**Hand-over after the visit to the conveyor-module maker**

They build belt-driven conveyor and indexing modules on their own assembly line and want a 200 W AC servo motor with a 9:1 reducer, delivered as one unit. They need 20,000 a year.

**Duty**
- Output: 333 rpm rated, 3.8 N m continuous, 11.3 N m peak, reversing.
- Belt pull of 930 N across the output shaft at mid-key, plus 465 N along it.
- Backlash at the output: 15 arcmin at most.
- With the power off, operators must be able to move the belt by hand.
- After a power cut the drive must know the rotor's angle at once. They won't stock batteries.
- Ambient up to 40 °C, wiped down and splashed: IP65 with the cables plugged in.

**Fits**
- Machine face: four M6 threads at 99 x 61 mm round a 75 mm opening. The fitter tensions the belt by sliding the unit at least 5 mm along the 61 mm direction.
- Output shaft: 19 h6 x 30, key 6 x 6 x 22, M5 end thread.
- Some modules take the gear unit directly: pilot 70 h7 x 3, four M6 on a 90 mm circle.
- They stock motors and gear units separately, so the two must part at the usual 60 mm servo face: pilot 50 h7 x 3, four M4 on a 70 mm circle, plain shaft 11 h6 x 30.
- Their drive gives 94 V three-phase, and 5 V with an RS-485 pair for position. Their cables have JN8 four-way and JN6 seven-way plugs and come from above.

**Limits**
- 245 mm long, 130 mm wide, 95 mm high without cable plugs; 3 kg.
- Works cost: 190 euros.

**Our side:** a motion-components factory with machining, presses, gear hobbing and straight broaching (no tooth honing), heat treatment, grinding, winding, electronics, sheet metal, welding and painting. Regular suppliers cast, forge, extrude, sinter and mould, and sell us standard parts.

**Design reasoning**

**What the numbers ask**

1. **Torque.** 200 W at 3,000 rpm is 0.64 N m. Nine times that is 5.7 N m before losses, so the motor covers the 3.8 N m continuous. The 11.3 N m peak asks 11.3 / 9 = 1.26 N m of the rotor.

2. **Side load.** The belt's 930 N acts far outside any bearing that fits behind the machine face. This load, not the torque, sizes the output end.

**Nine to one, in line, movable by hand**

3. **One planetary stage.** A worm could lock against the operator's hand. A single spur pair with a 7.2 mm pinion needs a 64.8 mm wheel, which puts the axes 36 mm apart. Half the motor, that offset and half the 70 mm pilot make 30 + 36 + 35 = 101 mm, over the 95 mm allowed in height. Turned sideways, the motor would stand in the way of two of the machine-face screws. A planetary stage stays on one axis and shares the load among three meshes.

4. **Teeth.** Sun 12, planets 42, ring 96, module 0.6: 1 + 96 / 12 = 9. Each mesh carries 1.26 / (3 x 0.0036) = 117 N. Over 12 mm of face that is about 630 MPa of contact stress at the sun, so sun and planets are case-hardened 16MnCr5. At the ring it is only about 220 MPa. The ring can therefore be broached in tempered 42CrMo4 and left unhardened, which saves a hardening step and its distortion. Our broach cuts straight teeth, so all the gears are spur gears.

5. **Backlash.** The planets' teeth are thinned by 0.05 mm and the needle cages have 0.01 mm of play: 0.06 / 16.2 mm = 12.7 arcmin.

**Holding a belt without tilting the gears**

6. **Two tapered roller bearings, 20 x 42 x 15, back to back.** Ball bearings of the same size would fit, but their clearance lets the carrier tilt into meshes with only 0.05 mm of backlash. The tapered pair is preloaded by a chosen shim. Its load centres lie 22.4 mm apart and the belt pulls 30.4 mm beyond the front one, so the bearings carry about 2,200 and 1,270 N. Bending in the 20 mm shaft is 930 x 30.4 / 785 = 36 MPa.

7. **Carrier and shaft in one piece.** There is no joint to work loose under reversal. The planet pins are pressed in from one side. Each takes 11.3 / (3 x 0.0162) = 233 N, 6.65 mm from the carrier's face, which is about 73 MPa at its 6 mm shank.

**Parting at the 60 mm face**

8. **A hollow input shaft swallows the motor shaft.** A separate coupling needs a second stub about as long as the first; 30 mm more would make 249 mm, over the limit. A slit sleeve and a collar with one M4 bolt grip the plain shaft. At 4.5 N m, which needs class 10.9 or better, the bolt pulls about 5.6 kN, which at a friction of 0.12 holds roughly 7 N m, less what it takes to close the sleeve. The plain motor shaft rules out a key.

9. **The gear room has its own input seal**, so the motor comes off without losing grease. A rubber plug closes the hole over the clamp bolt, and a slot in the adapter's edge takes a screwdriver to part the faces.

**A 60 mm motor that sheds its heat**

10. **Twelve separate stator segments round ten poles.** A one-piece stator must be wound through slot openings of about 1.3 mm. Single teeth are wound in the open, 76 turns of 0.425 mm wire each. Epoxy cast round the coils insulates them and carries their heat to the iron, over which the frame is shrunk with 0.09 mm.

11. **Encoder.** A plain incremental disc needs a search move after each power cut. Three tracks of 1024, 1023 and 992 lines give the angle at rest, without a battery.

**Two mounting faces, one unit**

12. **A separate slotted plate.** The gear case keeps the 70 mm pilot and M6 threads for direct mounting. The plate carries the 99 x 61 pattern in slots 12 x 7, which let an M6 screw travel 6 mm. The 130 mm width leaves 15.5 mm outside the holes; the plate uses 8. At 12 mm thick it sinks the M6 heads 0.5 mm below the machine face and keeps 5.5 mm under them.

13. **Aluminium housings.** The output housing holds over 100 cm³ of metal. Grey iron would add about 0.45 kg and pass 3 kg.

**Making 20,000 a year**

- Adapter, output housing, front flange, rear bracket: die-cast A380, with draft and cored pockets; only fits, faces, grooves and holes are machined. Milling from block would cost more.
- Motor frame: 6063 extrusion, bored and drilled.
- Laminations: 650 per motor, stamped 0.5 mm thick and interlocked in the die, so finished packs leave the press.
- Carrier shaft: upset-forged, turned, ground. Input shaft, collar, rotor shaft and disc hub: turned. Planet pins: headed and ground. Sun and planets: hobbed.
- Encoder cover: moulded PBT, with a slide for the upward socket. Optics carrier: die-cast zinc. End cap: drawn steel.
- Thrust washers and slit mask: stamped. Tooth insulators and access plug: moulded. Circuit boards: etched.
- Gaskets and labels: die-cut. Mounting plate: sawn and milled 6061.
- Bought: bearings, needle cages, seals, O-rings, circlips, shims, magnet ring, code disc, LED, sockets, screws, key.

**Wires**

- Three phase leads run from a keyed plug under the power socket to a ring-shaped board that joins the coils in star. The earth lead has its own plug and runs to the rear bracket.
- Five wires loop from the encoder socket to the encoder board, with slack for plugging in before the cap closes. Two more feed the LED.

**Assembly and service**

1. Heat the output housing to 130 °C; fit circlip, bearing cups, dowels and ring gear. Once it is cool, add the loaded carrier, front cone, shim, circlip and seal.
2. Build input shaft, sun, bearing, seal and slack clamp into the adapter; grease the gears and bolt it on with four M5.
3. Build the rotor into the front flange. Lower the frame with its stator over it on a jig that holds the rotor against the magnets' pull. Close with the rear bracket and four tie bolts.
4. Fit the power socket, then optics, hub, disc, board and cover. Plug in, store the zero angle, close the cap.
5. Join motor and gear unit, tighten four M4 and the clamp, fit the plug. Add plate, key and nameplate.

To change a motor, pull the plug, slacken the clamp and undo four screws.

**Check against the brief**

- 9:1: met, 1 + 96 / 12 = 9. 333 rpm: asks 3,000 rpm of the motor; its back-EMF must be worked out to show that 94 V reaches this under load.
- 200 W at 94 V: to be tested. Hot, it needs an estimated 1.6 A. In still air on a poorly conducting machine frame the winding is then estimated at 132 °C, 2 °C too hot for class B. The insulation is therefore class F (155 °C) throughout: wire, slot liners, tooth insulators, resin, connection board and phase leads. That leaves 155 - 132 = 23 °C. This is the weakest point; 3.8 N m continuous runs cooler. Before release as a 200 W motor, a heat run in 40 °C air must confirm 1.6 A as the winding's rating, and that the encoder's plugs stay under their 105 °C.
- 3.8 and 11.3 N m: to be tested for endurance. At peak the sun's teeth see 630 of about 1,300 MPa, the ring's 220 of about 700, the pins 3 x 73 = 219 of about 400 (3 for the notch), and the clamp 1.26 of nearly 7 N m. The ring's shrink fit must hold 11.3 x 8 / 9 = 10 N m; the estimate is 19 N m at 90 °C, and the loosest fit is still to be worked out. The motor can exceed the gear rating, so the buyer must set the drive's torque limit for 11.3 N m at the output, about 1.26 N m at the motor.
- 930 N and 465 N: at its 19 mm circlip groove the shaft sees 930 x 24.9 / 673 = 34 MPa, about 100 with the notch, of some 400 that tempered 42CrMo4 bears; bearing life to be tested.
- Backlash: 12.7 arcmin at drawn sizes; to be tested across tolerances. The 2.3 arcmin left are 0.011 mm at the planets: add up the tolerances first, and thin the teeth less if they exceed it.
- Moved by hand: no brake and no self-locking gear; the force is to be tested.
- Angle at power-up, over 5 V and the RS-485 pair: to be tested.
- IP65: to be tested. Every joint between housings has an O-ring or gasket, but a spare motor off its gear unit has no shaft seal of its own.
- Met as drawn: machine face (slots at 99 x 61, 56 mm nose in the 75 mm opening), gear-unit face (pilot 70 x 3, M6 on 90), motor face (pilot 50 x 3, M4 on 70, 11 mm shaft standing out 30), output shaft (19 x 30, key 6 x 6 x 22, M5), plugs (JN8, JN6, from above). Belt travel: met, 6 mm for the 5 asked.
- Size: met, 218.7 x 115 x 84 mm of 245 x 130 x 95. Mass: met, 2.67 of 3 kg.
- 190 euros: not costed; quotes and shop times must be added up before release. Die castings, the unhardened broached ring and standard bearings serve it.

design.py (build123d, millimetres) builds the pieces and their assembly, and ends with product, the parts list, where each made piece names the folder of its shop programs. Its other words: bodies: what moves as one, the first standing still; joins: how the copies of a body hold; joints: a tree, each at 0 in the pose drawn; flexible: thin and springy; couples: gears, screws, belts and cables; cables: drawn only; order: each copy with the way it comes from, and how far; show: about six seconds of the product at work; stands: false if it is held, hung or bolted down; mounted: what a wall, door or bench holds; planet: wheels on a carrier; carries: the load of its use; yearly: how many are made in a year; spec: the ratings, loads, sizes and flows of such a product; drives: what moves each axis; tools: tool points with their payload; tolerances: datums, sizes and fits that matter, by piece. Part 1 of 3:

FILE: design.py
"""200 W AC servo motor with a 9:1 planetary reducer and a slotted mounting plate."""

import functools
import math

from build123d import *


# A station is a distance along the shaft from the face where motor and reducer meet.
# Motor pieces have z toward the encoder, reducer pieces z toward the output; y is up on both.
# A corner of an outline is (x, y, radius); a corner of a turned profile is (diameter, z, chamfer).

# ---- Fits and threads
SEAT, SMALL_SEAT = 0.01, 0.005  # k5: a shaft's oversize under a bearing
TIGHT_BORE = 0.06  # S7: an aluminium bore's undersize round a bearing's cup
SLIP = 0.02  # a spigot's or shaft's play in its H7 bore
PRESS, SMALL_PRESS = 0.03, 0.025  # steel in steel
RING_SHRINK, STATOR_SHRINK = 0.1, 0.09  # steel in aluminium that runs hot
RING_SEAT_BAND = [-0.02, 0.01]  # about the seat as drawn: 66 U7
LEAD = 0.5  # lead-in chamfers
BREAK = 0.3  # lead-in chamfers of small pieces
PITCH = {2: 0.4, 2.5: 0.45, 3: 0.5, 4: 0.7, 5: 0.8, 6: 1.0}
CLEAR = {2: 2.4, 2.5: 2.9, 3: 3.4, 4: 4.5, 5: 5.5, 6: 6.6}
DRILL_POINT = 140
CAST_DRAFT, CORE_DRAFT, MOULD_DRAFT, CAST_FILLET = 1.0, 2.0, 0.6, 0.6

# ---- Bearings (bore, outside, width), circlips (seat, groove, thickness), seals
FRONT_BEARING, REAR_BEARING, INPUT_BEARING, OUTPUT_BEARING = (12, 28, 8), (8, 22, 7), (17, 35, 10), (20, 42, 15)
CUP_W, CUP_BORE, CONTACT_ANGLE, CONE_BACK_D = 12, 32.8, 14, 30  # tapered roller bearing 32004 X
FRONT_CLIP, REAR_CLIP, INPUT_BORE_CLIP, OUTPUT_BORE_CLIP = (28, 29.4, 1.2), (22, 23, 1.0), (35, 37, 1.5), (42, 44.5, 1.75)  # DIN 472
COLLET_CLIP, INPUT_SHAFT_CLIP, OUTPUT_SHAFT_CLIP = (15, 14.3, 1.0), (17, 16.2, 1.0), (20, 19, 1.2)  # DIN 471
CLIP_PLAY = 0.1
INPUT_SEAL, OUTPUT_SEAL = (17, 30, 7), (20, 47, 7)  # DIN 3760
SPIGOT_CORD, SPIGOT_GROOVE = 1.0, (0.8, 1.4)  # O-ring cord; its groove's depth and width
CASE_CORD, CASE_GLAND = 1.5, (1.2, 2.0)

# ---- Motor flange: 60 square, pilot 50 h7, four M4 on a 70 circle
MOTOR_SQUARE, FLANGE_T, FLANGE_CORNERS = 60, 6.5, 79.6
MOTOR_PILOT_D, PILOT_H, MOTOR_PCD = 50, 3, 70
HALF = MOTOR_SQUARE / 2
FRONT_BEARING_AT, FRONT_SHOULDER_D = 0, 23  # the bearing is shut in between this shoulder and a circlip
FLANGE_HUB_D, FLANGE_WEB = 34, (0.5, 3.5)
SPIGOT_H, SPIGOT_WALL = 3, 2.5

# ---- Motor frame
FRAME_END, BRACKET_T = 51, 3.5
RELIEF, RELIEF_R, EDGE_R = 19.8, 5.5, 2.3  # corner reliefs for the flange screws
FRONT_REGISTER_D, REAR_REGISTER_D = 53.6, 55.6
TIE_BOLT, TIE_HOLE_D, TIE_HEAD = (25.9, 15.8), 3.2, (5, 2)  # place, hole, counterbore
COVER_SCREW = (16.5, 26.8)
COVER_THREAD = 9
WINDOW = (14.4, 6.4, 2)  # it passes the plugs of the inner leads

# ---- Stator: 12 segments, 76 turns of 0.425 wire in five layers on each, cast in resin
SLOTS, STATOR_D, STATOR_BORE, STACK_AT, STACK = 12, 55, 30, 13.5, 25
LAMINATION = 0.5
LAYERS = round(STACK / LAMINATION)
STACK_END = STACK_AT + STACK
TOOTH_W, YOKE_AT, SHOE_AT, SHOE_TIP, SHOE_ANGLE = 4.4, 24.2, 16.2, 0.7, 12.5
RIB_AT, RIB_R, RIB_PLAY = 26.2, 0.5, 0.04
INTERLOCK, YOKE_INTERLOCK = (1.2, 0.25), (25.8, 2.2)  # half-sheared pegs: size and height; their place to each side of the tooth
LINER, LINER_BEND, LINER_GAP = 0.25, 0.25, 0.1  # the slot liners' film
END_PLATE, CHEEK_T, CHEEK_H, CHEEK_DRAFT, TONGUE = 0.8, 0.85, 3.5, 0.5, (26, 2.4)  # the insulator; its tongue's end and width
PEG_AT, PEG_HOLE_D, PEG = 25.2, 1.2, (1.1, 1.5, 0.1)  # the insulator's peg: size, length, lead-in
COIL_GAP, COIL_END, TAIL_D, TAIL_AT, TAIL_ANGLE = 0.15, 2.3, 0.6, 21, 8
SEGMENTS = [90 + (k + 0.5) * 360 / SLOTS for k in range(SLOTS)]
RING_BOARD = (32, 51, 1.0)
RING_BOARD_AT = STACK_END + CHEEK_H
TAIL_HOLE_D, LEAD_HOLE_D, LEAD_D, LEAD_BEND, LEAD_SWING = 0.8, 1.3, 1.3, 4.3, 75
PHASE_PADS = {"U": (24, 150), "V": (18, 135), "W": (18, 45)}  # radius, angle
PHASE_ARRIVALS = {"U": 215, "V": 190, "W": -20}  # the way that each lead runs before it bends down to its pad
TAIL_OUT, RESIN, RESIN_COVER = 0.3, (30.2, 52.6), 0.7  # the coil ends stand out of the board; the resin's bore and outside
RESIN_AT, RESIN_END = STACK_AT - END_PLATE - COIL_END - RESIN_COVER, RING_BOARD_AT + RING_BOARD[2] + TAIL_OUT + RESIN_COVER
GUIDE = 1  # the lead-in of the rear bearing's seat

# ---- Rotor: 10 poles, shaft end 11 h6 x 30
POLES, CORE_D, MAGNET_D, BOND_LINE, BAND_T = 10, 23.7, 28.8, 0.05, 0.15
CORE_BORE, CORE_HOLES = 13, (POLES // 2, 9.2, 2.6)  # holes: count, radius, size
MOTOR_SHAFT_D, MOTOR_SHAFT_L, COLLAR_D, SHAFT_STEP, CENTRE_D = 11, 30, 16, 2, 3.4
REAR_BEARING_AT, STUB_D, STUB_END, STUB_THREAD = 44, 6, 60.5, 6.5
FRONT_BEARING_END = FRONT_BEARING_AT + FRONT_BEARING[2]
REAR_BEARING_END = REAR_BEARING_AT + REAR_BEARING[2]

# ---- Rear bracket
BRACKET_END = FRAME_END + BRACKET_T
BRACKET_HUB_D, WAVE_GAP = 28, 1.0
COVER_SPIGOT_D, COVER_SPIGOT_H = 50, 2.8
EARTH_R, EARTH_ANGLE, EARTH_BOSS_D, EARTH_BOSS_H, LUG_T = 19.5, -30, 7, 1, 0.6
EARTH_LEAD = (23, 20)  # radius and angle of its outermost place

# ---- Encoder: a 26 mm disc with three nonius tracks, which give the rotor's angle at rest
DISC, DISC_AT, DISC_PLAY = (8, 26, 1), 62.7, 0.1  # the play is the room for centring the tracks on the turning shaft
HUB_SHIM = (6, 12, 0.5)  # chosen for each motor, so that the disc runs 0.8 +- 0.1 from mask and sensor
HUB_SLEEVE_D, HUB_FLANGE, HUB_END, HUB_WALL = 11, (12.4, 1.5), 64.3, 3
OPTICS_D, OPTICS_HOLE_D, OPTICS_T = 45, 15, 1.8
SHIELD, SHIELD_H = (32, 34.8), 9
POST_R, POST_D, POST_ANGLE, POST_THREAD = 19.3, 4.2, 60, 5
BOARD_DOWEL, BOARD_DOWEL_ANGLES, BOARD_DOWEL_DEPTH, BOARD_DOWEL_HOLE_D = (2, 6), (90, 330), 4.5, 2.05
OPTICS_SCREW_R, OPTICS_SCREW_ANGLE = 20, 30
TRACK_R, TRACK_ANGLE, TOWER_D, TOWER_H, FLEX_SLOT = 10.9, 240, 8.2, 7.2, (3, 20)  # the slot's width and end
LED, LED_FLANGE, LED_PINS = (4.7, 4.2), (5.4, 0.4), (2.54, 0.45, 1)  # TO-46; the pins' spacing, size and cropped length
LED_AT, LED_POCKET_D, LED_LEAD_ROOM_D = 2.8, 5.9, 4.4
MASK_T, MASK_WINDOW = 0.2, (3.4, 2.4, 0.4)
ENCODER_BOARD, ENCODER_BOARD_AT, BOARD_HOLE_D = (8, 44, 1.2), 65.4, 2.2
HEADER, HEADER_R, HEADER_ANGLE, HARNESS_PITCH = (5.35, 2, 3.2), 18.95, 120, 1.0  # Molex Pico-Clasp: depth, width beyond its ways, height
HARNESS_PLUG, HARNESS_WAYS, LED_WAYS = (5, 0.6, 1.9), 5, 2
FLEX_BEND, FLEX_BOW = 1.1, 3
HARNESS_LOOP, HARNESS_LOOP_R, HARNESS_BEND = (-10.5, 4), 7, 2.3

# ---- Encoder cover and its cap
FOOT_T, STEP_AT, COVER_H, COVER_WALL = 3, 5, 18.7, 1.7
STEP_LEFT, STEP_RIGHT, STEP_TOP = -24.6, 5.1, 33.4
RECESS = (13, 23)  # inner corner of the recesses for the foot screws
DIAGONAL, KEY_NOTCH = 23.7, (-22.9, 25.8, 27.4)  # the notch lets a key reach the flange screw
BOSS_CORNER, EARTH_CORNER, ROOM_TOP = (23.5, 13.2), 12, 27
TOP_SCREW = (0, 30.5)
CAP_PILOT_D, CAP_PILOT_DEPTH, TOP_PILOT_DEPTH = 2.2, 10.3, 12.8
CAP_STOP_W, EARTH_STOP_W, STOP_REACH, STOP_PLAY = 3.8, 5.4, 5, 0.3
HEAD_POCKET, BOSS_CORE = (5, 1), (3.6, 7.5)
BLOCK, BLOCK_R, BLOCK_X, BLOCK_FOOT, BLOCK_TOP = (21.4, 12.6), 2.3, -15.6, 30.4, 40
BLOCK_AT = COVER_H - BLOCK[1] / 2
INSERTS, INSERT = (16.6, 7.8), (3, 4)
RECEPTACLE, RECEPTACLE_SEAT, RECEPTACLE_TOP, LATCH_SLOT = (9.7, 7.4), 35, 45, (13, 3.6)
RECEPTACLE_WALLS, RECEPTACLE_NOTCH = (0.75, 0.9, 1.9), (1.1, 0.7)  # at the sides, behind and in front; the two keying notches
GASKET_T, GASKET_GAP, GASKET_INSET, GASKET_HOLE_D = 1.5, 1, 0.25, 46
CAP_T, DOME_H, DOME_TOP, DOME_FOOT = 0.8, 4, (20.3, 3.2), (22.6, 2)  # dome corners: radius from the axis, bend
STOP_TOP = COVER_H + GASKET_GAP
CAP_AT = BRACKET_END + STOP_TOP
CAP_FACE = CAP_AT + CAP_T
WARNING_LABEL, NAMEPLATE, NAMEPLATE_AT, LABEL_T = (35, 12), (38, 18), 73, 0.2
SMALL_WASHER, EARTH_WASHER = (3.2, 6, 0.5), (3.2, 6, 0.4)

# ---- Power socket
SOCKET_X, SOCKET_AT = 2, 42.8
SOCKET_BASE, SOCKET_EAR, SOCKET_NOSE = (27, 16.4, 4.5), (15.5, 6.5), (13.8, 6.8, 8.8)
SOCKET_SCREWS, SOCKET_SCREW_HOLE_D, SOCKET_SEAT, SOCKET_RECESS_D, SOCKET_HOLES = 21.2, 2.2, 2.8, 5.4, (22.4, 12.4, 2)
NOSE_WALL, NOSE_RIBS = 0.6, (6.4, 1, 0.4)  # two keying ribs: spacing, width, height
SOCKET_GASKET, SOCKET_GASKET_GAP, SOCKET_GASKET_CORNER, SEALING_WASHER = (26.2, 12, 1), 0.8, 3.8, (2, 5, 0.6)
POWER_PLUG, PLUG_BEHIND, LEAD_BEHIND = (-1.5, 3.3), 2.6, 1.4  # from and to; how far body and leads lie behind the pins
PHASE_PLUG, EARTH_PLUG = (0, 3, 1.8), (3, 1, 1.2)  # first way, ways, and the reach in front of the pins, which keys it
POWER_PITCH, POWER_PIN, SIGNAL_PITCH, SIGNAL_PIN = 3, (1.2, -0.5, 8), 1.8, (0.6, -3, 8.5)  # pins: size, from, to

# Sun and planets keep their hobbed flanks, for want of a gear hone
MODULE, PRESSURE_ANGLE, SHIFT, BACKLASH = 0.6, 20, 0.4, 0.05
SUN_TEETH, PLANET_TEETH, RING_TEETH = 12, 42, 96
RATIO = 1 + RING_TEETH / SUN_TEETH
ORBIT = MODULE * (SUN_TEETH + PLANET_TEETH) / 2
PLANETS = (90, 210, 330)
FACE_W, END_PLAY = 12, 0.15
NEEDLES, THRUST_WASHER, PIN_HEAD = (8, 11, 10), (8.1, 16, 0.5), (12, 1.5)
PIN_JOURNAL_D = NEEDLES[0] - 0.01  # the radial clearance of the needle cage K 8x11x10 comes off the pin
PIN_HOLE_D = 6  # the pin steps down to it, and the step sets the planet's end play
RING_D, RING_AT, RING_TEETH_W, RING_W, RING_LIP_BORE = 66, 45, 14, 21, 60
RING_STOP = RING_AT - 0.2  # the adapter's shoulder stands clear of the ring, so that the seam closes
DOWEL, DOWEL_R, DOWEL_ANGLE, DOWEL_DEPTH, NOTCH_W, NOTCH_DEPTH = (3, 12), 31.3, 30, 5.5, 3.1, 6.8
RING_LEAD = (0.1, 2)  # play and depth of the seat's mouth: the dowels clock the ring 1.5 before its fit grips
SUN_SHANK_D, SUN_SHANK_L, SUN_W = 6, 11, 15.5

# ---- Adapter
CASE_SQUARE, CASE_R, CASE_PCD = 78, 5, 90
ADAPTER_FLANGE_T, DRUM_D, DRUM_AT, CASE_AT, SEAM = 8, 60, 30, 41.5, 59
NECK_D = 44
FACE_SLOPE = 0.7  # the draft of the cast faces beside the neck
SPOT_FACE_D, SPOT_FACE_AT = 10, 42
CLAMP_X, CLAMP_AT, ACCESS_D = 10.5, 11.5, 9
PAD, PAD_END, RIB_TOP = (-6.3, 18.3), 18.3, 28.5
PRY_SLOT, PRY_SLOT_X = (7.5, 1.5, 0.8), 15.5  # in the top edge of the motor face: length, depth, width
RIB_POCKET, RIB_POCKET_END = (6.4, 19.9, 24.3), 28.5  # width, floor and roof
CLAMP_ROOM_D, INPUT_BEARING_AT, INPUT_SHOULDER = 37, 24, (28, 1.5)
DRUM_POCKET, DRUM_POCKET_AT, GEAR_ROOM_AT = (41, 53), 33, 42.5
CORNER_POCKET = [(35.6, 15, 1.5), (35.6, 26, 1.5), (26.5, 26, 1.5)]
INPUT_BEARING_END = INPUT_BEARING_AT + INPUT_BEARING[2]
INPUT_SEAL_AT = INPUT_BEARING_END + INPUT_SHOULDER[1]
PLUG, PLUG_STEM = (12.5, 4), (9.6, 5, 5.5)  # the stem's size
MOTOR_WASHER, CASE_WASHER = (4.3, 9, 0.8), (5.1, 9.2, 1.2)

# ---- Input shaft and clamp collar
INPUT_AT, INPUT_END, COLLET_D, COLLET_NECK_D, INPUT_COLLAR = 3.5, 43, 15, 16.5, (21, 3)
COLLET_DEPTH, SLIT_W, SLIT_L = 27.5, 1, 16.5
CLAMP_D, CLAMP_W, CLAMP_SLIT, CLAMP_SEAT, CLAMP_RECESS_D = 32, 11, 1.5, 5, 8
CLAMP_OFFSET = (0.55, 0.2)  # the rim lies off centre, to balance slit and bolt

# ---- Output: pilot 70 h7, four M6 on a 90 circle, shaft 19 h6, key 6 x 6 x 22
OUTPUT_FACE, OUTPUT_PILOT_D, OUTPUT_THREAD = 89.5, 70, 18
HOUSING_L = OUTPUT_FACE - SEAM
RING_SEAT = RING_AT + RING_W - SEAM
NOSE_D, HOUSING_END, CARRIER_ROOM = 56, 49.5, (46, 9)
HOUSING_POCKET, HOUSING_RIB, HOUSING_POCKET_END, CORNER_POCKET_END = (50, 64.6), 5, 29.5, 27
# Two tapered roller bearings stand back to back on a circlip; the shim is chosen to preload them by 0 to 0.02.
# Their load centres lie 22.4 apart: 930 N at mid-key asks 2200 and 1270 N, tilts the shaft 1.3 arcmin and shifts the planets 0.011.
OUTPUT_BEARING_AT, SHIM = 8, (20, 28, 1)
CUP_SEAT = OUTPUT_BEARING_AT + OUTPUT_BEARING[2]
OUTPUT_BEARINGS_END = CUP_SEAT + OUTPUT_BORE_CLIP[2] + OUTPUT_BEARING[2]
OUTPUT_SEAL_AT = HOUSING_END - OUTPUT_SEAL[2]
CARRIER_D, CARRIER_T, CARRIER_SHOULDER_D = 45, 7, 25.5
OUTPUT_D, OUTPUT_L, OUTPUT_TIP, TIP_THREAD = 19, 30, HOUSING_L + 50, 13
KEY, KEY_DEPTH, KEY_AT = (6, 6, 22), 3.5, OUTPUT_TIP - OUTPUT_L / 2
KEYWAY_W = KEY[0] - PRESS  # P9
PLANET_AT = SEAM - THRUST_WASHER[2] - END_PLAY - FACE_W
PIN_AT = PLANET_AT - END_PLAY - THRUST_WASHER[2]
PIN_STEP, PIN_L = SEAM - PIN_AT, SEAM + CARRIER_T - PIN_AT

# ---- Mounting plate
PLATE, PLATE_CHAMFER = (115, CASE_SQUARE, 12), 5
PLATE_SLOTS, PLATE_SLOT = (99, 61), (12, 7)
PLATE_RECESS = (11, 6.5)
AXIS_HEIGHT = CASE_SQUARE / 2


# ---- Sketch helpers
FLIP = Rotation(180, 0, 0)


def polar(radius, angle):
    return radius * math.cos(math.radians(angle)), radius * math.sin(math.radians(angle))


def quarter_turns(corners, turns=range(4)):
    """The corners again after each of these quarter turns about the axis."""
    return [(*((x, y), (-y, x), (-x, -y), (y, -x))[k], *rest) for k in turns for x, y, *rest in corners]


def outline(corners):
    """A face through corners (x, y, radius)."""
    points = [Vector(*c[:2]) for c in corners]
    arcs = []
    for before, here, after, corner in zip(points[-1:] + points, points, points[1:] + points[:1], corners):
        radius = corner[2] if len(corner) > 2 else 0
        back, on = (before - here).normalized(), (after - here).normalized()
        half = math.radians(back.get_angle(on)) / 2
        run = radius / math.tan(half)
        crown = here + (back + on).normalized() * (radius / math.sin(half) - radius) if radius else None
        arcs.append((here + back * run, crown, here + on * run))
    edges = []
    for (start, crown, end), following in zip(arcs, arcs[1:] + arcs[:1]):
        if crown is not None:
            edges.append(Edge.make_three_point_arc(start, crown, end))
        edges.append(Edge.make_line(end, following[0]))
    face = Face(Wire(edges))
    return face if face.normal_at().Z > 0 else Face(Wire([e.reversed() for e in edges[::-1]]))


def chamfered(profile):
    """A turned profile (diameter, z, chamfer) as points (diameter, z); its two ends lie on faces."""
    points = []
    for k, (d, z, *chamfer) in enumerate(profile):
        if not chamfer:
            points.append((d, z))
            continue
        for d2, z2, *_ in (profile[k - 1], profile[(k + 1) % len(profile)]):
            share = chamfer[0] / math.hypot((d2 - d) / 2, z2 - z)
            points.append((d + (d2 - d) * share, z + (z2 - z) * share))
    return points


def half_section(profile):
    """The face that a closed turned profile encloses, ready to revolve about z."""
    return Face(Wire.make_polygon([(d / 2, 0, z) for d, z in chamfered(profile)]))


def annulus(inner, outer, start, end):
    return half_section([(inner, start), (outer, start), (outer, end), (inner, end)])


def drafted(height, angle):
    """What a diameter loses over that height."""
    return 2 * height * math.tan(math.radians(angle))


def drill_depth(size, thread):
    return thread + 3 * PITCH[size]


def tapped_hole(size, thread):
    """A blind tapped hole from z = 0 down, with its pilot and drill point."""
    core, depth = size - PITCH[size], drill_depth(size, thread)
    point = core / 2 / math.tan(math.radians(DRILL_POINT / 2))
    with BuildPart(mode=Mode.PRIVATE) as hole:
        revolve(half_section([(0, 0), (size, 0), (size, -thread), (core, -thread), (core, -depth), (0, -depth - point)]), Axis.Z)
    return hole.part


def cored(face, depth, taper):
    """A cast pocket from a face up (or down, if depth is negative), with a rounded floor."""
    with BuildPart(mode=Mode.PRIVATE) as core:
        extrude(face, abs(depth), dir=(0, 0, depth), taper=taper)
        fillet(core.edges().group_by(Axis.Z)[-1 if depth > 0 else 0], CAST_FILLET)
    return core.part


def level(z, face):
    return face.moved(Location((0, 0, z)))


def rectangle(width, height, radius, x=0, y=0):
    return outline([(x + i * width / 2, y + j * height / 2, radius) for i, j in ((1, -1), (1, 1), (-1, 1), (-1, -1))])


def gear_outline(teeth, shift, thinning=0.0, addendum=1.0, dedendum=1.25):
    """Involute teeth, the first one on +x."""
    pitch, alpha = MODULE * teeth / 2, math.radians(PRESSURE_ANGLE)
    base, tip, root = pitch * math.cos(alpha), pitch + MODULE * (addendum + shift), pitch - MODULE * (dedendum - shift)
    width = MODULE * (math.pi / 2 + 2 * shift * math.tan(alpha)) - thinning
    rolls = [math.sqrt(max((r / base) ** 2 - 1, 0)) for r in (root, tip)]
    rolls = [rolls[0] + (rolls[1] - rolls[0]) * k / 4 for k in range(5)]
    flank = [(base * math.hypot(1, t), math.degrees(width / 2 / pitch + math.tan(alpha) - alpha - t + math.atan(t))) for t in rolls]
    foot, step, edges = flank[0][1], 360 / teeth, []
    for k in range(teeth):
        rising, falling = ([Vector(polar(r, k * step + side * a)) for r, a in flank] for side in (-1, 1))
        edges += [Edge.make_spline(rising), Edge.make_three_point_arc(rising[-1], polar(tip, k * step), falling[-1]),
                  Edge.make_spline(falling[::-1])]
        edges.append(Edge.make_three_point_arc(*(polar(root, k * step + a) for a in (foot, step / 2, step - foot))))
        if root < base:
            edges += [Edge.make_line(polar(root, k * step - foot), rising[0]), Edge.make_line(falling[0], polar(root, k * step + foot))]
    return Face(Wire(edges))


def tip_diameter(teeth, shift):
    return MODULE * (teeth + 2 + 2 * shift)


# ---- Shared outlines and patterns
FRAME_OUTLINE = quarter_turns([(HALF, RELIEF, EDGE_R), (RELIEF, RELIEF, RELIEF_R), (RELIEF, HALF, EDGE_R)])
FLANGE_FLAT = math.sqrt((FLANGE_CORNERS / 2) ** 2 - HALF**2)
FLANGE_OUTLINE = quarter_turns([(HALF, FLANGE_FLAT, 3), (FLANGE_FLAT, HALF, 3)])
MOTOR_SCREWS = quarter_turns([polar(MOTOR_PCD / 2, 45)])
CASE_SCREWS = quarter_turns([polar(CASE_PCD / 2, 45)])
TIE_BOLTS = quarter_turns([TIE_BOLT])
COVER_SCREWS = quarter_turns([COVER_SCREW])
FOOT_SCREWS, EARTH_SCREW = quarter_turns([COVER_SCREW], (0, 2, 3)), COVER_SCREWS[1]
CORNER_SCREWS = quarter_turns([COVER_SCREW[::-1]], (0, 2, 3))
CAP_HOLES = {**{place: CLEAR[2.5] for place in (*CORNER_SCREWS, TOP_SCREW)}, EARTH_SCREW: EARTH_WASHER[0]}
POSTS = [polar(POST_R, POST_ANGLE + 120 * k) for k in range(3)]
OPTICS_SCREWS = [polar(OPTICS_SCREW_R, OPTICS_SCREW_ANGLE + 120 * k) for k in range(3)]
TAILS = [polar(TAIL_AT, a + side * TAIL_ANGLE) for a in SEGMENTS for side in (-1, 1)]
BOARD_DOWELS = [polar(POST_R, a) for a in BOARD_DOWEL_ANGLES]
EARTH_BOSS, LED_PLACE = polar(EARTH_R, EARTH_ANGLE), polar(TRACK_R, TRACK_ANGLE)
YOKE_INTERLOCKS = [(YOKE_INTERLOCK[0], side * YOKE_INTERLOCK[1]) for side in (-1, 1)]
CORE_INTERLOCKS = [polar(CORE_HOLES[1], (k + 0.5) * 360 / CORE_HOLES[0]) for k in range(CORE_HOLES[0])]
PINS = [polar(ORBIT, a) for a in PLANETS]
DOWELS = quarter_turns([polar(DOWEL_R, DOWEL_ANGLE)], (0, 2))
CORNER_POCKETS = [quarter_turns(side, [k]) for side in (CORNER_POCKET, [(y, x, r) for x, y, r in CORNER_POCKET]) for k in range(4)]
INSERT_PLACES = [(i * INSERTS[0] / 2, j * INSERTS[1] / 2) for i in (-1, 1) for j in (-1, 1)]
POWER_PINS = [(k - 1.5) * POWER_PITCH for k in range(4)]
SIGNAL_PINS = [((k - 3) * SIGNAL_PITCH / 2, (k % 2 - 0.5) * SIGNAL_PITCH) for k in range(7)]


def cover_outline(lugs=False, step=False):
    """The cover's wall seen from behind; lugs fills the screw recesses, step adds the raised top."""
    ledge = [(HALF, RELIEF, EDGE_R), (DIAGONAL, RELIEF, 3)]
    lug = [(RELIEF, DIAGONAL, 3), (RELIEF, HALF, EDGE_R)]
    recess = [(DIAGONAL + RELIEF - RECESS[1], RECESS[1], 1), (*RECESS, 3), (RECESS[0], HALF, 1)]
    top = [(STEP_RIGHT, HALF), (STEP_RIGHT, STEP_TOP, 1), (STEP_LEFT, STEP_TOP, 1)] if step else [(STEP_LEFT, HALF)]
    notch = [(STEP_LEFT, KEY_NOTCH[2], 1), (*KEY_NOTCH[:2], 2.5), (KEY_NOTCH[0], RELIEF, 3.8), (-HALF, RELIEF, 1.5)]
    return quarter_turns(ledge + (lug if lugs else recess), (2, 3, 0)) + top + notch


def cover_room():
    """The inside of the cover's wall, round its screw bosses."""
    side, (x, y) = HALF - COVER_WALL, (v - COVER_WALL for v in RECESS)
    diagonal = DIAGONAL + RELIEF - COVER_WALL * math.sqrt(2)
    corner = [(side, BOSS_CORNER[1], 1), (*BOSS_CORNER, 2.5), (BOSS_CORNER[0], diagonal - BOSS_CORNER[0], 1), (diagonal - y, y, 1),
              (x, y, 4)]
    left = KEY_NOTCH[0] + COVER_WALL
    top = [(x, ROOM_TOP, 1), (left, ROOM_TOP, 1), (left, EARTH_CORNER, 4), (-side, EARTH_CORNER, 1)]
    return quarter_turns(corner + [(x, side, 1)], (2, 3)) + corner + top


def step_room():
    """The hollow of the raised top, under the encoder socket."""
    left, right, top = KEY_NOTCH[0] + COVER_WALL + 1, TOP_SCREW[0] - 3.6, STEP_TOP - COVER_WALL
    return [(left, ROOM_TOP - 2, 1), (right, ROOM_TOP - 2, 1), (right, top, 1), (left, top, 1)]


# ---- Motor housing
FRAME_BORE = [(REAR_REGISTER_D + 4, FRAME_END), (REAR_REGISTER_D, FRAME_END, LEAD), (REAR_REGISTER_D, STACK_END + 1),
              (STATOR_D - STATOR_SHRINK, STACK_END), (STATOR_D - STATOR_SHRINK, STACK_AT), (FRONT_REGISTER_D, STACK_AT),
              (FRONT_REGISTER_D, FLANGE_T, LEAD), (FRONT_REGISTER_D + 4, FLANGE_T)]


def make_motor_frame():
    top = Plane((SOCKET_X, HALF, SOCKET_AT), x_dir=(1, 0, 0), z_dir=(0, 1, 0))
    with BuildPart() as frame:
        extrude(level(FLANGE_T, outline(FRAME_OUTLINE)), FRAME_END - FLANGE_T)
        revolve(half_section([(0, FRAME_END), *FRAME_BORE, (0, FLANGE_T)]), Axis.Z, mode=Mode.SUBTRACT)
        with Locations(*[(x, y, FRAME_END) for x, y in TIE_BOLTS]):
            Hole(TIE_HOLE_D / 2, FRAME_END)
        with Locations(*[(x, y, FRAME_END) for x, y in COVER_SCREWS]):
            add(tapped_hole(3, COVER_THREAD), mode=Mode.SUBTRACT)
        with BuildSketch(top):
            RectangleRounded(*WINDOW)
            with GridLocations(SOCKET_SCREWS, 0, 2, 1):
                Circle(2 / 2)
        extrude(amount=-HALF / 3, mode=Mode.SUBTRACT)
    return frame.part


FLANGE_SPIGOT_D, FLANGE_END = FRONT_REGISTER_D - SLIP, FLANGE_T + SPIGOT_H
FLANGE_GROOVE = (FRONT_REGISTER_D - 2 * SPIGOT_GROOVE[0], FLANGE_T + 0.5, SPIGOT_GROOVE[1])  # diameter, from, width
FLANGE_CLIP_GROOVE = (FRONT_CLIP[1], FRONT_BEARING_AT - FRONT_CLIP[2] - CLIP_PLAY, FRONT_CLIP[2] + CLIP_PLAY)
FLANGE_BORE = [(FLANGE_HUB_D, -PILOT_H), (FRONT_BEARING[1], -PILOT_H, BREAK), (FRONT_BEARING[1], FRONT_BEARING_END),
               (FRONT_SHOULDER_D, FRONT_BEARING_END), (FRONT_SHOULDER_D, FLANGE_END)]


@functools.cache
def front_flange_body():
    """The flange with its cast recesses, before the bore and holes."""
    pilot, inner, rim = MOTOR_PILOT_D - SLIP, MOTOR_PILOT_D - 2 * SPIGOT_WALL, FRONT_REGISTER_D - 2 * SPIGOT_WALL
    with BuildPart() as flange:
        extrude(level(FLANGE_T, outline(FLANGE_OUTLINE)), FLANGE_T, dir=(0, 0, -1), taper=CORE_DRAFT)
        revolve(half_section([(0, -PILOT_H), (pilot, -PILOT_H, BREAK), (pilot, 1), (FLANGE_SPIGOT_D, 1),
                              (FLANGE_SPIGOT_D, FLANGE_END, BREAK), (0, FLANGE_END)]), Axis.Z)
        for d, face, web in ((inner, -PILOT_H, FLANGE_WEB[0]), (rim, FLANGE_END, FLANGE_WEB[1])):
            revolve(half_section([(d, face), (d - 1, web, 0.8), (FLANGE_HUB_D + 1, web, 0.8), (FLANGE_HUB_D, face)]), Axis.Z,
                    mode=Mode.SUBTRACT)
    return flange.part


def make_front_flange():
    with BuildPart() as flange:
        add(front_flange_body())
        revolve(half_section([(0, -PILOT_H), *FLANGE_BORE, (0, FLANGE_END)]), Axis.Z, mode=Mode.SUBTRACT)
        for (d, start, width), far in ((FLANGE_GROOVE, MOTOR_SQUARE), (FLANGE_CLIP_GROOVE, 0)):
            revolve(annulus(d, far, start, start + width), Axis.Z, mode=Mode.SUBTRACT)
        with Locations(*MOTOR_SCREWS):
            Hole(CLEAR[4] / 2)
        with Locations(*TIE_BOLTS):
            Hole(2.5 / 2)
    return flange.part


# The bracket's origin is its seat on the frame.
BRACKET_SPIGOT_D, BRACKET_TOP = REAR_REGISTER_D - SLIP, BRACKET_T + COVER_SPIGOT_H
BRACKET_NOSE = REAR_BEARING_AT - GUIDE - FRAME_END
BRACKET_GROOVE = (REAR_REGISTER_D - 2 * SPIGOT_GROOVE[0], -0.5 - SPIGOT_GROOVE[1], SPIGOT_GROOVE[1])
BRACKET_CLIP_GROOVE = (REAR_CLIP[1], REAR_BEARING_END + WAVE_GAP - CLIP_PLAY - FRAME_END, REAR_CLIP[2] + CLIP_PLAY)
BRACKET_BORE = [(COVER_SPIGOT_D, BRACKET_TOP), (OPTICS_D, BRACKET_TOP, BREAK), (OPTICS_D, BRACKET_T), (REAR_BEARING[1], BRACKET_T, BREAK),
                (REAR_BEARING[1], BRACKET_NOSE, GUIDE), (BRACKET_HUB_D, BRACKET_NOSE)]


@functools.cache
def rear_bracket_body():
    """The bracket with its hub, spigots and earth boss, before the bore and holes."""
    rim, spigot = REAR_REGISTER_D - 2 * SPIGOT_WALL, COVER_SPIGOT_D - 0.1
    with BuildPart() as bracket:
        extrude(outline(FRAME_OUTLINE), BRACKET_T, taper=CORE_DRAFT)
        revolve(half_section([(0, BRACKET_NOSE), (BRACKET_HUB_D, BRACKET_NOSE, LEAD), (BRACKET_HUB_D + 1, 0, 0.8), (rim - 1, 0, 0.8),
                              (rim, -SPIGOT_H), (BRACKET_SPIGOT_D, -SPIGOT_H, BREAK), (BRACKET_SPIGOT_D, 1), (spigot, 1),
                              (spigot, BRACKET_TOP, LEAD), (0, BRACKET_TOP)]), Axis.Z)
        with BuildSketch():
            with Locations(EARTH_BOSS):
                Circle(EARTH_BOSS_D / 2)
        extrude(amount=-EARTH_BOSS_H, taper=2 * CORE_DRAFT)
    return bracket.part


def make_rear_bracket():
    with BuildPart() as bracket:
        add(rear_bracket_body())
        revolve(half_section([(0, BRACKET_TOP), *BRACKET_BORE, (0, BRACKET_NOSE)]), Axis.Z, mode=Mode.SUBTRACT)
        for (d, start, width), far in ((BRACKET_GROOVE, MOTOR_SQUARE), (BRACKET_CLIP_GROOVE, 0)):
            revolve(annulus(d, far, start, start + width), Axis.Z, mode=Mode.SUBTRACT)
        with Locations(*[(x, y, BRACKET_T) for x, y in TIE_BOLTS]):
            CounterBoreHole(CLEAR[2.5] / 2, TIE_HEAD[0] / 2, TIE_HEAD[1])
        for places, size in ((COVER_SCREWS, CLEAR[3]), (OPTICS_SCREWS, 2), ([EARTH_BOSS], 3)):
            with Locations(*places):
                Hole(size / 2)
    return bracket.part


# ---- Stator; a segment's tooth lies on +x and its origin on the motor's axis
SECTOR = 180 / SLOTS
SHOE_BACK = polar(STATOR_BORE / 2 + SHOE_TIP, SHOE_ANGLE)


def sector_edge(x, gap=0.0):
    """How far a segment reaches to one side at x."""
    return x * math.tan(math.radians(SECTOR)) - gap


def segment_outline():
    """Shoe, tooth and yoke."""
    outer, bore = STATOR_D / 2, STATOR_BORE / 2
    side = [polar(bore, SHOE_ANGLE), SHOE_BACK, (SHOE_AT, TOOTH_W / 2), (YOKE_AT, TOOTH_W / 2), (YOKE_AT, sector_edge(YOKE_AT)),
            polar(outer, SECTOR)]
    other = [(x, -y) for x, y in side]
    with BuildSketch(mode=Mode.PRIVATE) as segment:
        with BuildLine():
            Polyline(side)
            Polyline(other)
            ThreePointArc(side[0], (bore, 0), other[0])
            ThreePointArc(side[-1], (outer, 0), other[-1])
        make_face()
    return segment.face()


def stator_blank():
    with BuildSketch(mode=Mode.PRIVATE) as blank:
        add(segment_outline())
        with Locations(polar(RIB_AT, SECTOR)):
            Circle(RIB_R)
        with Locations(polar(RIB_AT, -SECTOR)):
            Circle(RIB_R + RIB_PLAY, mode=Mode.SUBTRACT)
        with Locations((PEG_AT, 0)):
            Circle(PEG_HOLE_D / 2, mode=Mode.SUBTRACT)
    return blank.face()


def make_lamination(blank, interlocks):
    """Each peg is pressed into the pit of the next lamination in the die, so that a finished pack leaves the press."""
    size, height = INTERLOCK
    with BuildPart() as lamination:
        extrude(blank, LAMINATION, dir=(0, 0, 1))
        for z, mode in ((LAMINATION, Mode.ADD), (0, Mode.SUBTRACT)):
            with Locations(*[(x, y, z) for x, y in interlocks]):
                Cylinder(size / 2, height, align=(Align.CENTER, Align.CENTER, Align.MIN), mode=mode)
    return lamination.part


def make_stator_lamination():
    return make_lamination(stator_blank(), YOKE_INTERLOCKS)


COIL_FROM, COIL_TO, COIL_CORE = SHOE_AT + LINER, YOKE_AT - LINER, TOOTH_W / 2 + LINER
LINER_L, LINER_REACH = STACK + 2 * END_PLATE, [sector_edge(x, LINER_GAP) for x in (SHOE_AT, COIL_TO)]  # at the shoe and at the yoke
CHEEKS = [(x, sector_edge(x, LINER_GAP)) for x in (SHOE_AT - CHEEK_T, YOKE_AT)]  # where each starts, and its reach


def slot_lining(side):
    """The corners of the film that lines half a slot."""
    (inner, outer), bend = LINER_REACH, LINER_BEND + LINER
    corners = ((SHOE_AT, TOOTH_W / 2, bend), (YOKE_AT, TOOTH_W / 2, bend), (YOKE_AT, outer, 0), (COIL_TO, outer, 0),
               (COIL_TO, COIL_CORE, LINER_BEND), (COIL_FROM, COIL_CORE, LINER_BEND), (COIL_FROM, inner, 0), (SHOE_AT, inner, 0))
    return [(x, side * y, radius) for x, y, radius in corners]


def lined_tooth():
    return outline(slot_lining(1)[2:] + slot_lining(-1)[:1:-1])


def make_slot_liner():
    """z = 0 is the middle of the stack; at each end it laps the insulator's plate."""
    with BuildPart() as liner:
        extrude(outline(slot_lining(1)), LINER_L / 2, both=True)
    return liner.part


def insulator_plate():
    """It covers the tooth's end between the two liners; a tongue carries the peg."""
    (start, inner), (_, outer) = CHEEKS
    side = [(start, inner), (SHOE_AT, inner), (SHOE_AT, TOOTH_W / 2), (YOKE_AT, TOOTH_W / 2), (YOKE_AT, outer), (YOKE_AT + CHEEK_T, outer),
            (YOKE_AT + CHEEK_T, TONGUE[1] / 2), (TONGUE[0], TONGUE[1] / 2)]
    return outline([(x, -y) for x, y in side] + side[::-1])


def make_tooth_insulator():
    """z = 0 lies on the end of the stack; a peg locates it, the liners clock it and two cheeks hold the coil."""
    with BuildPart() as insulator:
        extrude(insulator_plate(), END_PLATE)
        for x, reach in CHEEKS:
            extrude(level(END_PLATE, rectangle(CHEEK_T, 2 * reach, 0, x + CHEEK_T / 2)), CHEEK_H - END_PLATE, taper=CHEEK_DRAFT)
        with Locations((PEG_AT, 0)):
            Cylinder(PEG[0] / 2, PEG[1], align=(Align.CENTER, Align.CENTER, Align.MAX))
        chamfer(insulator.edges().sort_by(Axis.Z)[0], PEG[2])
    return insulator.part


def make_coil():
    """z = 0 is the middle of the stack."""
    with BuildPart() as coil:
        for x, radius in ((COIL_FROM, 1.2), (COIL_TO, 2.4)):
            with BuildSketch(Plane.YZ.offset(x)):
                RectangleRounded(2 * sector_edge(x, COIL_GAP), LINER_L + 2 * COIL_END, radius)
        loft(ruled=True)
        extrude(lined_tooth(), LINER_L / 2, both=True, mode=Mode.SUBTRACT)
        with BuildSketch(Plane.XY.offset(LINER_L / 2 + COIL_END / 2)):
            with Locations(polar(TAIL_AT, TAIL_ANGLE), polar(TAIL_AT, -TAIL_ANGLE)):
                Circle(TAIL_D / 2)
        extrude(amount=CHEEK_H + RING_BOARD[2] + TAIL_OUT - END_PLATE - COIL_END / 2)
    return coil.part


def make_connection_board():
    with BuildPart() as board:
        with BuildSketch():
            Circle(RING_BOARD[1] / 2)
            Circle(RING_BOARD[0] / 2, mode=Mode.SUBTRACT)
            with Locations(*TAILS):
                Circle(TAIL_HOLE_D / 2, mode=Mode.SUBTRACT)
            with Locations(*[polar(*pad) for pad in PHASE_PADS.values()]):
                Circle(LEAD_HOLE_D / 2, mode=Mode.SUBTRACT)
        extrude(amount=RING_BOARD[2])
    return board.part


def wound_segment():
    """The room that a stack takes with its liners, insulators and coil; z = 0 is the middle of the stack."""
    with BuildPart(mode=Mode.PRIVATE) as segment:
        extrude(segment_outline(), STACK / 2, both=True)
        extrude(lined_tooth(), LINER_L / 2, both=True)
        for way in (1, -1):
            extrude(level(way * STACK / 2, insulator_plate()), END_PLATE, dir=(0, 0, way))
            for x, reach in CHEEKS:
                extrude(level(way * STACK / 2, rectangle(CHEEK_T, 2 * reach, 0, x + CHEEK_T / 2)), CHEEK_H, dir=(0, 0, way))
        with Locations(*[(x, y, STACK / 2) for x, y in YOKE_INTERLOCKS]):
            Cylinder(INTERLOCK[0] / 2, 2 * INTERLOCK[1])
        add(make_coil())
    return segment.part


def make_stator_resin():
    """Cast under vacuum round a mandrel. It fills the slots, parts the phases and covers coil heads, board and joints,
    so that a liner, or 0.7 and more of solid insulation, lies between all that is live and the iron, the flange and the bracket."""
    segment, board = wound_segment(), RING_BOARD_AT + RING_BOARD[2]
    with BuildPart() as resin:
        revolve(half_section([(RESIN[0], RESIN_AT, LEAD), (RESIN[1], RESIN_AT, LEAD), (RESIN[1], RESIN_END, LEAD),
                              (RESIN[0], RESIN_END, BREAK)]), Axis.Z)
        for angle in SEGMENTS:
            add(segment.moved(Location((0, 0, STACK_AT + STACK / 2), (0, 0, angle))), mode=Mode.SUBTRACT)
        revolve(annulus(*RING_BOARD[:2], RING_BOARD_AT, board), Axis.Z, mode=Mode.SUBTRACT)
        with Locations(*[(*polar(*pad), RESIN_END) for pad in PHASE_PADS.values()]):
            Cylinder(LEAD_D / 2, RESIN_END - board, align=(Align.CENTER, Align.CENTER, Align.MAX), mode=Mode.SUBTRACT)
    return resin.part


# ---- Rotor
ROTOR_SHAFT = [(0, -MOTOR_SHAFT_L), (MOTOR_SHAFT_D - SEAT, -MOTOR_SHAFT_L, LEAD), (MOTOR_SHAFT_D - SEAT, -SHAFT_STEP),
               (FRONT_BEARING[0] + SMALL_SEAT, -SHAFT_STEP, BREAK), (FRONT_BEARING[0] + SMALL_SEAT, FRONT_BEARING_END),
               (COLLAR_D, FRONT_BEARING_END, BREAK), (COLLAR_D, STACK_AT, BREAK), (CORE_BORE + PRESS, STACK_AT),
               (CORE_BORE + PRESS, STACK_END + 1, LEAD), (MOTOR_SHAFT_D, STACK_END + 1), (MOTOR_SHAFT_D, REAR_BEARING_AT, BREAK),
               (REAR_BEARING[0] + SMALL_SEAT, REAR_BEARING_AT), (REAR_BEARING[0] + SMALL_SEAT, REAR_BEARING_END - BREAK, BREAK),
               (STUB_D - SLIP, REAR_BEARING_END - BREAK), (STUB_D - SLIP, STUB_END, BREAK), (0, STUB_END)]

CENTRE_DEPTH = CENTRE_D / 2 / math.tan(math.radians(30))


def make_rotor_shaft():
    """The centre hole and the tapped hole take the centres of the grinder and of the assembly jig."""
    with BuildPart() as shaft:
        revolve(half_section(ROTOR_SHAFT), Axis.Z)
        revolve(half_section([(0, -MOTOR_SHAFT_L), (CENTRE_D, -MOTOR_SHAFT_L), (0, CENTRE_DEPTH - MOTOR_SHAFT_L)]), Axis.Z,
                mode=Mode.SUBTRACT)
        with Locations((0, 0, STUB_END)):
            add(tapped_hole(3, STUB_THREAD), mode=Mode.SUBTRACT)
    return shaft.part


def rotor_blank():
    with BuildSketch(mode=Mode.PRIVATE) as blank:
        Circle(CORE_D / 2)
        Circle(CORE_BORE / 2, mode=Mode.SUBTRACT)
        with PolarLocations(CORE_HOLES[1], CORE_HOLES[0]):
            Circle(CORE_HOLES[2] / 2, mode=Mode.SUBTRACT)
    return blank.face()


def make_rotor_lamination():
    return make_lamination(rotor_blank(), CORE_INTERLOCKS)


def make_ring(bore, outside, width, chamfer=0.0):
    """Washers, shims, bearing rings, needle cages, the code disc, the magnet and its band."""
    edge = (chamfer,) if chamfer else ()
    with BuildPart() as ring:
        revolve(half_section([(bore, 0, *edge), (outside, 0, *edge), (outside, width, *edge), (bore, width, *edge)]), Axis.Z)
    return ring.part


def make_wave_washer():
    """Three waves, 1.7 high when free, 24 N as fitted; drawn a few tenths into the bearing and the circlip that it presses on."""
    thickness, rise = 0.25, WAVE_GAP
    rims = [Edge.make_spline([(*polar(d / 2, a), rise * (1 + math.cos(math.radians(3 * a))) / 2) for a in range(0, 360, 15)], periodic=True)
            for d in (REAR_BEARING[1] - 4.5, REAR_BEARING[1] - 0.5)]
    with BuildPart() as washer:
        add(Solid.extrude(Face.make_surface_from_curves(*rims), (0, 0, thickness)))
    return washer.part


# ---- Encoder; the hub's origin is its seat on the shim
HUB_AT = REAR_BEARING_END + HUB_SHIM[2]
HUB_L, HUB_SEAT = HUB_END - HUB_AT, DISC_AT - HUB_AT
HUB_OUTSIDE = [(STUB_D, 0), (HUB_SLEEVE_D, 0, BREAK), (HUB_SLEEVE_D, HUB_SEAT - HUB_FLANGE[1]), (HUB_FLANGE[0], HUB_SEAT - HUB_FLANGE[1]),
               (HUB_FLANGE[0], HUB_SEAT), (DISC[0] - DISC_PLAY, HUB_SEAT), (DISC[0] - DISC_PLAY, HUB_L, BREAK), (CLEAR[3], HUB_L)]
HUB_BORE = [(HUB_SLEEVE_D, 0), (STUB_D, 0, BREAK), (STUB_D, HUB_L - HUB_WALL), (CLEAR[3], HUB_L - HUB_WALL), (CLEAR[3], HUB_L)]


def make_disc_hub():
    with BuildPart() as hub:
        revolve(half_section([(0, 0), *HUB_OUTSIDE, (0, HUB_L)]), Axis.Z)
        revolve(half_section([(0, 0), *HUB_BORE, (0, HUB_L)]), Axis.Z, mode=Mode.SUBTRACT)
    return hub.part


POST_H = ENCODER_BOARD_AT - BRACKET_END

@functools.cache
def optics_carrier_body():
    """Base, light shield, the board's posts and the LED's tower, before the holes in the posts."""
    lean, tower = drafted(SHIELD_H, CORE_DRAFT) / 2, TOWER_D + drafted(TOWER_H, CORE_DRAFT)
    with BuildPart() as carrier:
        revolve(half_section([(OPTICS_HOLE_D, 0), (OPTICS_D - SLIP, 0, BREAK), (OPTICS_D - SLIP, OPTICS_T),
                              (SHIELD[1] + lean, OPTICS_T, BREAK), (SHIELD[1] - lean, SHIELD_H), (SHIELD[0] + lean, SHIELD_H),
                              (SHIELD[0] - lean, OPTICS_T, BREAK), (OPTICS_HOLE_D + 0.2, OPTICS_T)]), Axis.Z)
        with BuildSketch():
            with Locations(*POSTS, *BOARD_DOWELS):
                Circle((POST_D + drafted(POST_H, CORE_DRAFT)) / 2)
        extrude(amount=POST_H, taper=CORE_DRAFT)
        with BuildSketch():
            with Locations(Location(LED_PLACE, TRACK_ANGLE)):
                Circle(tower / 2)
                Rectangle(SHIELD[0] / 2 + LEAD - TRACK_R, tower, align=(Align.MIN, Align.CENTER))  # joins it to the shield
        extrude(amount=TOWER_H, taper=CORE_DRAFT)
        with Locations(*OPTICS_SCREWS):
            Cone(CLEAR[2] / 2, CLEAR[2] / 2 + 0.1, OPTICS_T, align=(Align.CENTER, Align.CENTER, Align.MIN), mode=Mode.SUBTRACT)
        # the LED's flange rests on a ledge; its pins hang in the room below, and its leads leave by a slot through base and shield
        for size, start, end in ((LED_LEAD_ROOM_D, 0, LED_AT), (LED_POCKET_D, LED_AT, TOWER_H)):
            with Locations((*LED_PLACE, start)):
                Cone(size / 2, (size + drafted(end - start, CORE_DRAFT)) / 2, end - start, align=(Align.CENTER, Align.CENTER, Align.MIN),
                     mode=Mode.SUBTRACT)
        width, end = FLEX_SLOT
        slot = rectangle(end - TRACK_R, width, 0.8, (end + TRACK_R) / 2).rotate(Axis.Z, TRACK_ANGLE)
        extrude(slot, SHIELD_H, taper=-CORE_DRAFT, mode=Mode.SUBTRACT)
    return carrier.part


def make_optics_carrier():
    with BuildPart() as carrier:
        add(optics_carrier_body())
        with Locations(*[(x, y, POST_H) for x, y in POSTS]):
            add(tapped_hole(2, POST_THREAD), mode=Mode.SUBTRACT)
        with Locations(*[(x, y, POST_H) for x, y in BOARD_DOWELS]):
            Hole(BOARD_DOWEL[0] / 2, BOARD_DOWEL_DEPTH)
    return carrier.part


def make_slit_mask():
    """Its window limits the beam to the disc's tracks;"""
    with BuildPart() as mask:
        with BuildSketch():
            Circle(TOWER_D / 2)
            RectangleRounded(*MASK_WINDOW, mode=Mode.SUBTRACT)
        extrude(amount=MASK_T)
    return mask.part


def make_led():
    """z = 0 is the underside of its flange."""
    (can, height), (flange, rim), (spacing, pin, length) = LED, LED_FLANGE, LED_PINS
    with BuildPart() as led:
        revolve(half_section([(0, 0), (flange, 0), (flange, rim), (can, rim), (can, height - 1), (can - 1, height - 1), (can / 2, height),
                              (0, height)]), Axis.Z)
        with GridLocations(0, spacing, 1, 2):
            Cylinder(pin / 2, length, align=(Align.CENTER, Align.CENTER, Align.MAX))
    return led.part


def make_encoder_board():
    with BuildPart() as board:
        with BuildSketch():
            Circle(ENCODER_BOARD[1] / 2)
            Circle(ENCODER_BOARD[0] / 2, mode=Mode.SUBTRACT)
            with Locations(*POSTS):
                Circle(BOARD_HOLE_D / 2, mode=Mode.SUBTRACT)
            with Locations(*BOARD_DOWELS):
                Circle(BOARD_DOWEL_HOLE_D / 2, mode=Mode.SUBTRACT)
        extrude(amount=ENCODER_BOARD[2])
    return board.part


def plug_section(ways, grip=0.0):
    """The plug seen along its way in, -x; one chamfered corner keys it."""
    width, height = ways * HARNESS_PITCH + HARNESS_PLUG[1] + grip, HARNESS_PLUG[2] + grip
    low, key = (HEADER[2] - height) / 2, 0.6
    return Plane.YZ * outline([(-width / 2, low), (width / 2, low), (width / 2, low + height - key), (width / 2 - key, low + height),
                               (-width / 2, low + height)])


def make_header(ways):
    with BuildPart() as header:
        Box(HEADER[0], ways * HARNESS_PITCH + HEADER[1], HEADER[2], align=(Align.CENTER, Align.CENTER, Align.MIN))
        extrude(plug_section(ways).moved(Location((-1, 0, 0))), HEADER[0], mode=Mode.SUBTRACT)
    return header.part


def make_signal_plug(ways):
    with BuildPart() as plug:
        extrude(plug_section(ways, 2 * PRESS).moved(Location((-1, 0, 0))), HARNESS_PLUG[0])
    return plug.part


# ---- Encoder cover; its origin is its seat on the bracket
def block_plane(height):
    """A level plane through the middle of the socket block."""
    return Plane((BLOCK_X, height, BLOCK_AT), x_dir=(1, 0, 0), z_dir=(0, 1, 0))


@functools.cache
def cover_hollow():
    """What the core forms from behind."""
    with BuildPart() as hollow:
        extrude(level(COVER_H, outline(cover_room())), COVER_H - FOOT_T, dir=(0, 0, -1), taper=MOULD_DRAFT)
        extrude(level(COVER_H, outline(step_room())), COVER_H - STEP_AT - COVER_WALL, dir=(0, 0, -1), taper=MOULD_DRAFT)
    return hollow.part


@functools.cache
def socket_pockets():
    """What the slide forms from above: the receptacle's seat, its wire way and the inserts' holes."""
    with BuildPart() as pockets:
        for size in ((RECEPTACLE[0] + 0.2, RECEPTACLE[1] + 0.2), LATCH_SLOT):
            extrude(block_plane(BLOCK_TOP) * rectangle(*size, 0.3), BLOCK_TOP - RECEPTACLE_SEAT, dir=(0, -1, 0), taper=MOULD_DRAFT)
        extrude(block_plane(RECEPTACLE_SEAT) * rectangle(RECEPTACLE[0] - 1.6, RECEPTACLE[1] - 2, 0.5), RECEPTACLE_SEAT - BLOCK_FOOT,
                dir=(0, -1, 0), taper=MOULD_DRAFT)
        with BuildSketch(block_plane(BLOCK_TOP)):
            with Locations(*INSERT_PLACES):
                Circle(INSERT[0] / 2)
        extrude(amount=-INSERT[1] - 1)
    return pockets.part


def cap_seat():
    """The outline of the gasket and of the stops."""
    with BuildSketch(mode=Mode.PRIVATE) as seat:
        add(outline(cover_outline(step=True)))
        offset(amount=-GASKET_INSET)
    return seat.face()


def cap_stops(play=0.0):
    """Pads round the cap's screws, outside the seal: the cap rests on them and squeezes its sponge gasket by a third."""
    pads = []
    for x, y in CAP_HOLES:
        width = (EARTH_STOP_W if (x, y) == EARTH_SCREW else CAP_STOP_W) + play
        i, j = (math.copysign(STOP_REACH, v) if v else 0 for v in (x, y))
        pads.append(rectangle(width + abs(i), width + abs(j), width / 2 - 0.1, x + i / 2, y + j / 2))
    return pads


def make_encoder_cover():
    gland = COVER_SPIGOT_D - 0.1 + 2 * CASE_GLAND[0]
    with BuildPart() as cover:
        extrude(level(FOOT_T, outline(cover_outline(lugs=True))), FOOT_T, dir=(0, 0, -1), taper=CAST_DRAFT)
        extrude(level(FOOT_T, outline(cover_outline())), STEP_AT - FOOT_T)
        extrude(level(STEP_AT, outline(cover_outline(step=True))), COVER_H - STEP_AT, taper=MOULD_DRAFT)
        extrude(block_plane(BLOCK_FOOT) * rectangle(*BLOCK, BLOCK_R), BLOCK_TOP - BLOCK_FOOT, taper=MOULD_DRAFT)
        with BuildSketch(Plane.XY.offset(COVER_H)):
            add(cap_stops())
            add(cap_seat(), mode=Mode.INTERSECT)
        extrude(amount=GASKET_GAP)
        add(cover_hollow(), mode=Mode.SUBTRACT)
        add(socket_pockets(), mode=Mode.SUBTRACT)
        revolve(half_section([(0, 0), (gland + 2 * BREAK, 0), (gland, BREAK), (gland, CASE_GLAND[1]), (COVER_SPIGOT_D + 0.1, CASE_GLAND[1]),
                              (COVER_SPIGOT_D + 0.1, FOOT_T), (0, FOOT_T)]), Axis.Z, mode=Mode.SUBTRACT)
        with Locations(*FOOT_SCREWS):
            Hole(CLEAR[3] / 2, FOOT_T)
        with Locations((*EARTH_SCREW, 0)):
            Cone(CLEAR[3] / 2, (CLEAR[3] + drafted(STOP_TOP, MOULD_DRAFT)) / 2, STOP_TOP, align=(Align.CENTER, Align.CENTER, Align.MIN),
                 mode=Mode.SUBTRACT)
        for places, depth in ((CORNER_SCREWS, CAP_PILOT_DEPTH), ([TOP_SCREW], TOP_PILOT_DEPTH)):
            with Locations(*[(x, y, STOP_TOP) for x, y in places]):
                Cone((CAP_PILOT_D - drafted(depth, MOULD_DRAFT)) / 2, CAP_PILOT_D / 2, depth, align=(Align.CENTER, Align.CENTER, Align.MAX),
                     mode=Mode.SUBTRACT)
        # pockets for the tie bolts' heads; cores lighten the bosses behind them
        for places, (size, depth) in ((TIE_BOLTS, HEAD_POCKET), (quarter_turns([TIE_BOLT], (0, 2, 3)), BOSS_CORE)):
            with Locations(*places):
                Cone(size / 2, (size - drafted(depth, CAST_DRAFT)) / 2, depth, align=(Align.CENTER, Align.CENTER, Align.MIN),
                     mode=Mode.SUBTRACT)
    return cover.part


def make_cap_gasket():
    with BuildPart() as gasket:
        with BuildSketch():
            add(cap_seat())
            Circle(GASKET_HOLE_D / 2, mode=Mode.SUBTRACT)
            add(cap_stops(STOP_PLAY), mode=Mode.SUBTRACT)
        extrude(amount=GASKET_T)
    return gasket.part


def under_dome(lift):
    """All that lies under the cap's inner (0) or outer (CAP_T) surface."""
    (top, top_bend), (foot, foot_bend) = DOME_TOP, DOME_FOOT
    inward = CAP_T - lift
    shift = inward * math.tan(math.atan2(DOME_H, foot - top) / 2)
    section = outline([(0, -10), (CASE_SQUARE, -10), (CASE_SQUARE, lift), (foot - shift, lift, foot_bend + inward),
                       (top - shift, DOME_H + lift, top_bend - inward), (0, DOME_H + lift)])
    with BuildPart(mode=Mode.PRIVATE) as form:
        revolve(Plane.XZ * section, Axis.Z)
    return form.part


def make_end_cap():
    with BuildPart() as cap:
        extrude(outline(cover_outline(step=True)), DOME_H + 2 * CAP_T)
        add(under_dome(CAP_T), mode=Mode.INTERSECT)
        add(under_dome(0), mode=Mode.SUBTRACT)
        for place, size in CAP_HOLES.items():
            with Locations(place):
                Hole(size / 2)
    return cap.part


def make_label(size):
    with BuildPart() as label:
        extrude(rectangle(*size, 0.6), LABEL_T)
    return label.part


def make_warning_label():
    return make_label(WARNING_LABEL)


def make_nameplate():
    return make_label(NAMEPLATE)


# ---- Sockets; they stand on z = 0 and open upward
def socket_gasket_outline(play=0.0):
    """It surrounds the window and both screws."""
    x, y, corner = SOCKET_GASKET[0] / 2 + play, SOCKET_GASKET[1] / 2 + play, SOCKET_GASKET_CORNER
    end = [(x - corner, -y, 2), (x, corner - y, 2), (x, y - corner, 2), (x - corner, y, 2)]
    return outline(quarter_turns(end, (0, 2)))


def power_plug_outline(first, ways, reach, play=0.0):
    """Seen from above, about the middle of the socket."""
    middle = (POWER_PINS[first] + POWER_PINS[first + ways - 1]) / 2
    return rectangle(ways * POWER_PITCH - 0.2 + 2 * play, reach + PLUG_BEHIND + 2 * play, 0.3, middle, (reach - PLUG_BEHIND) / 2)
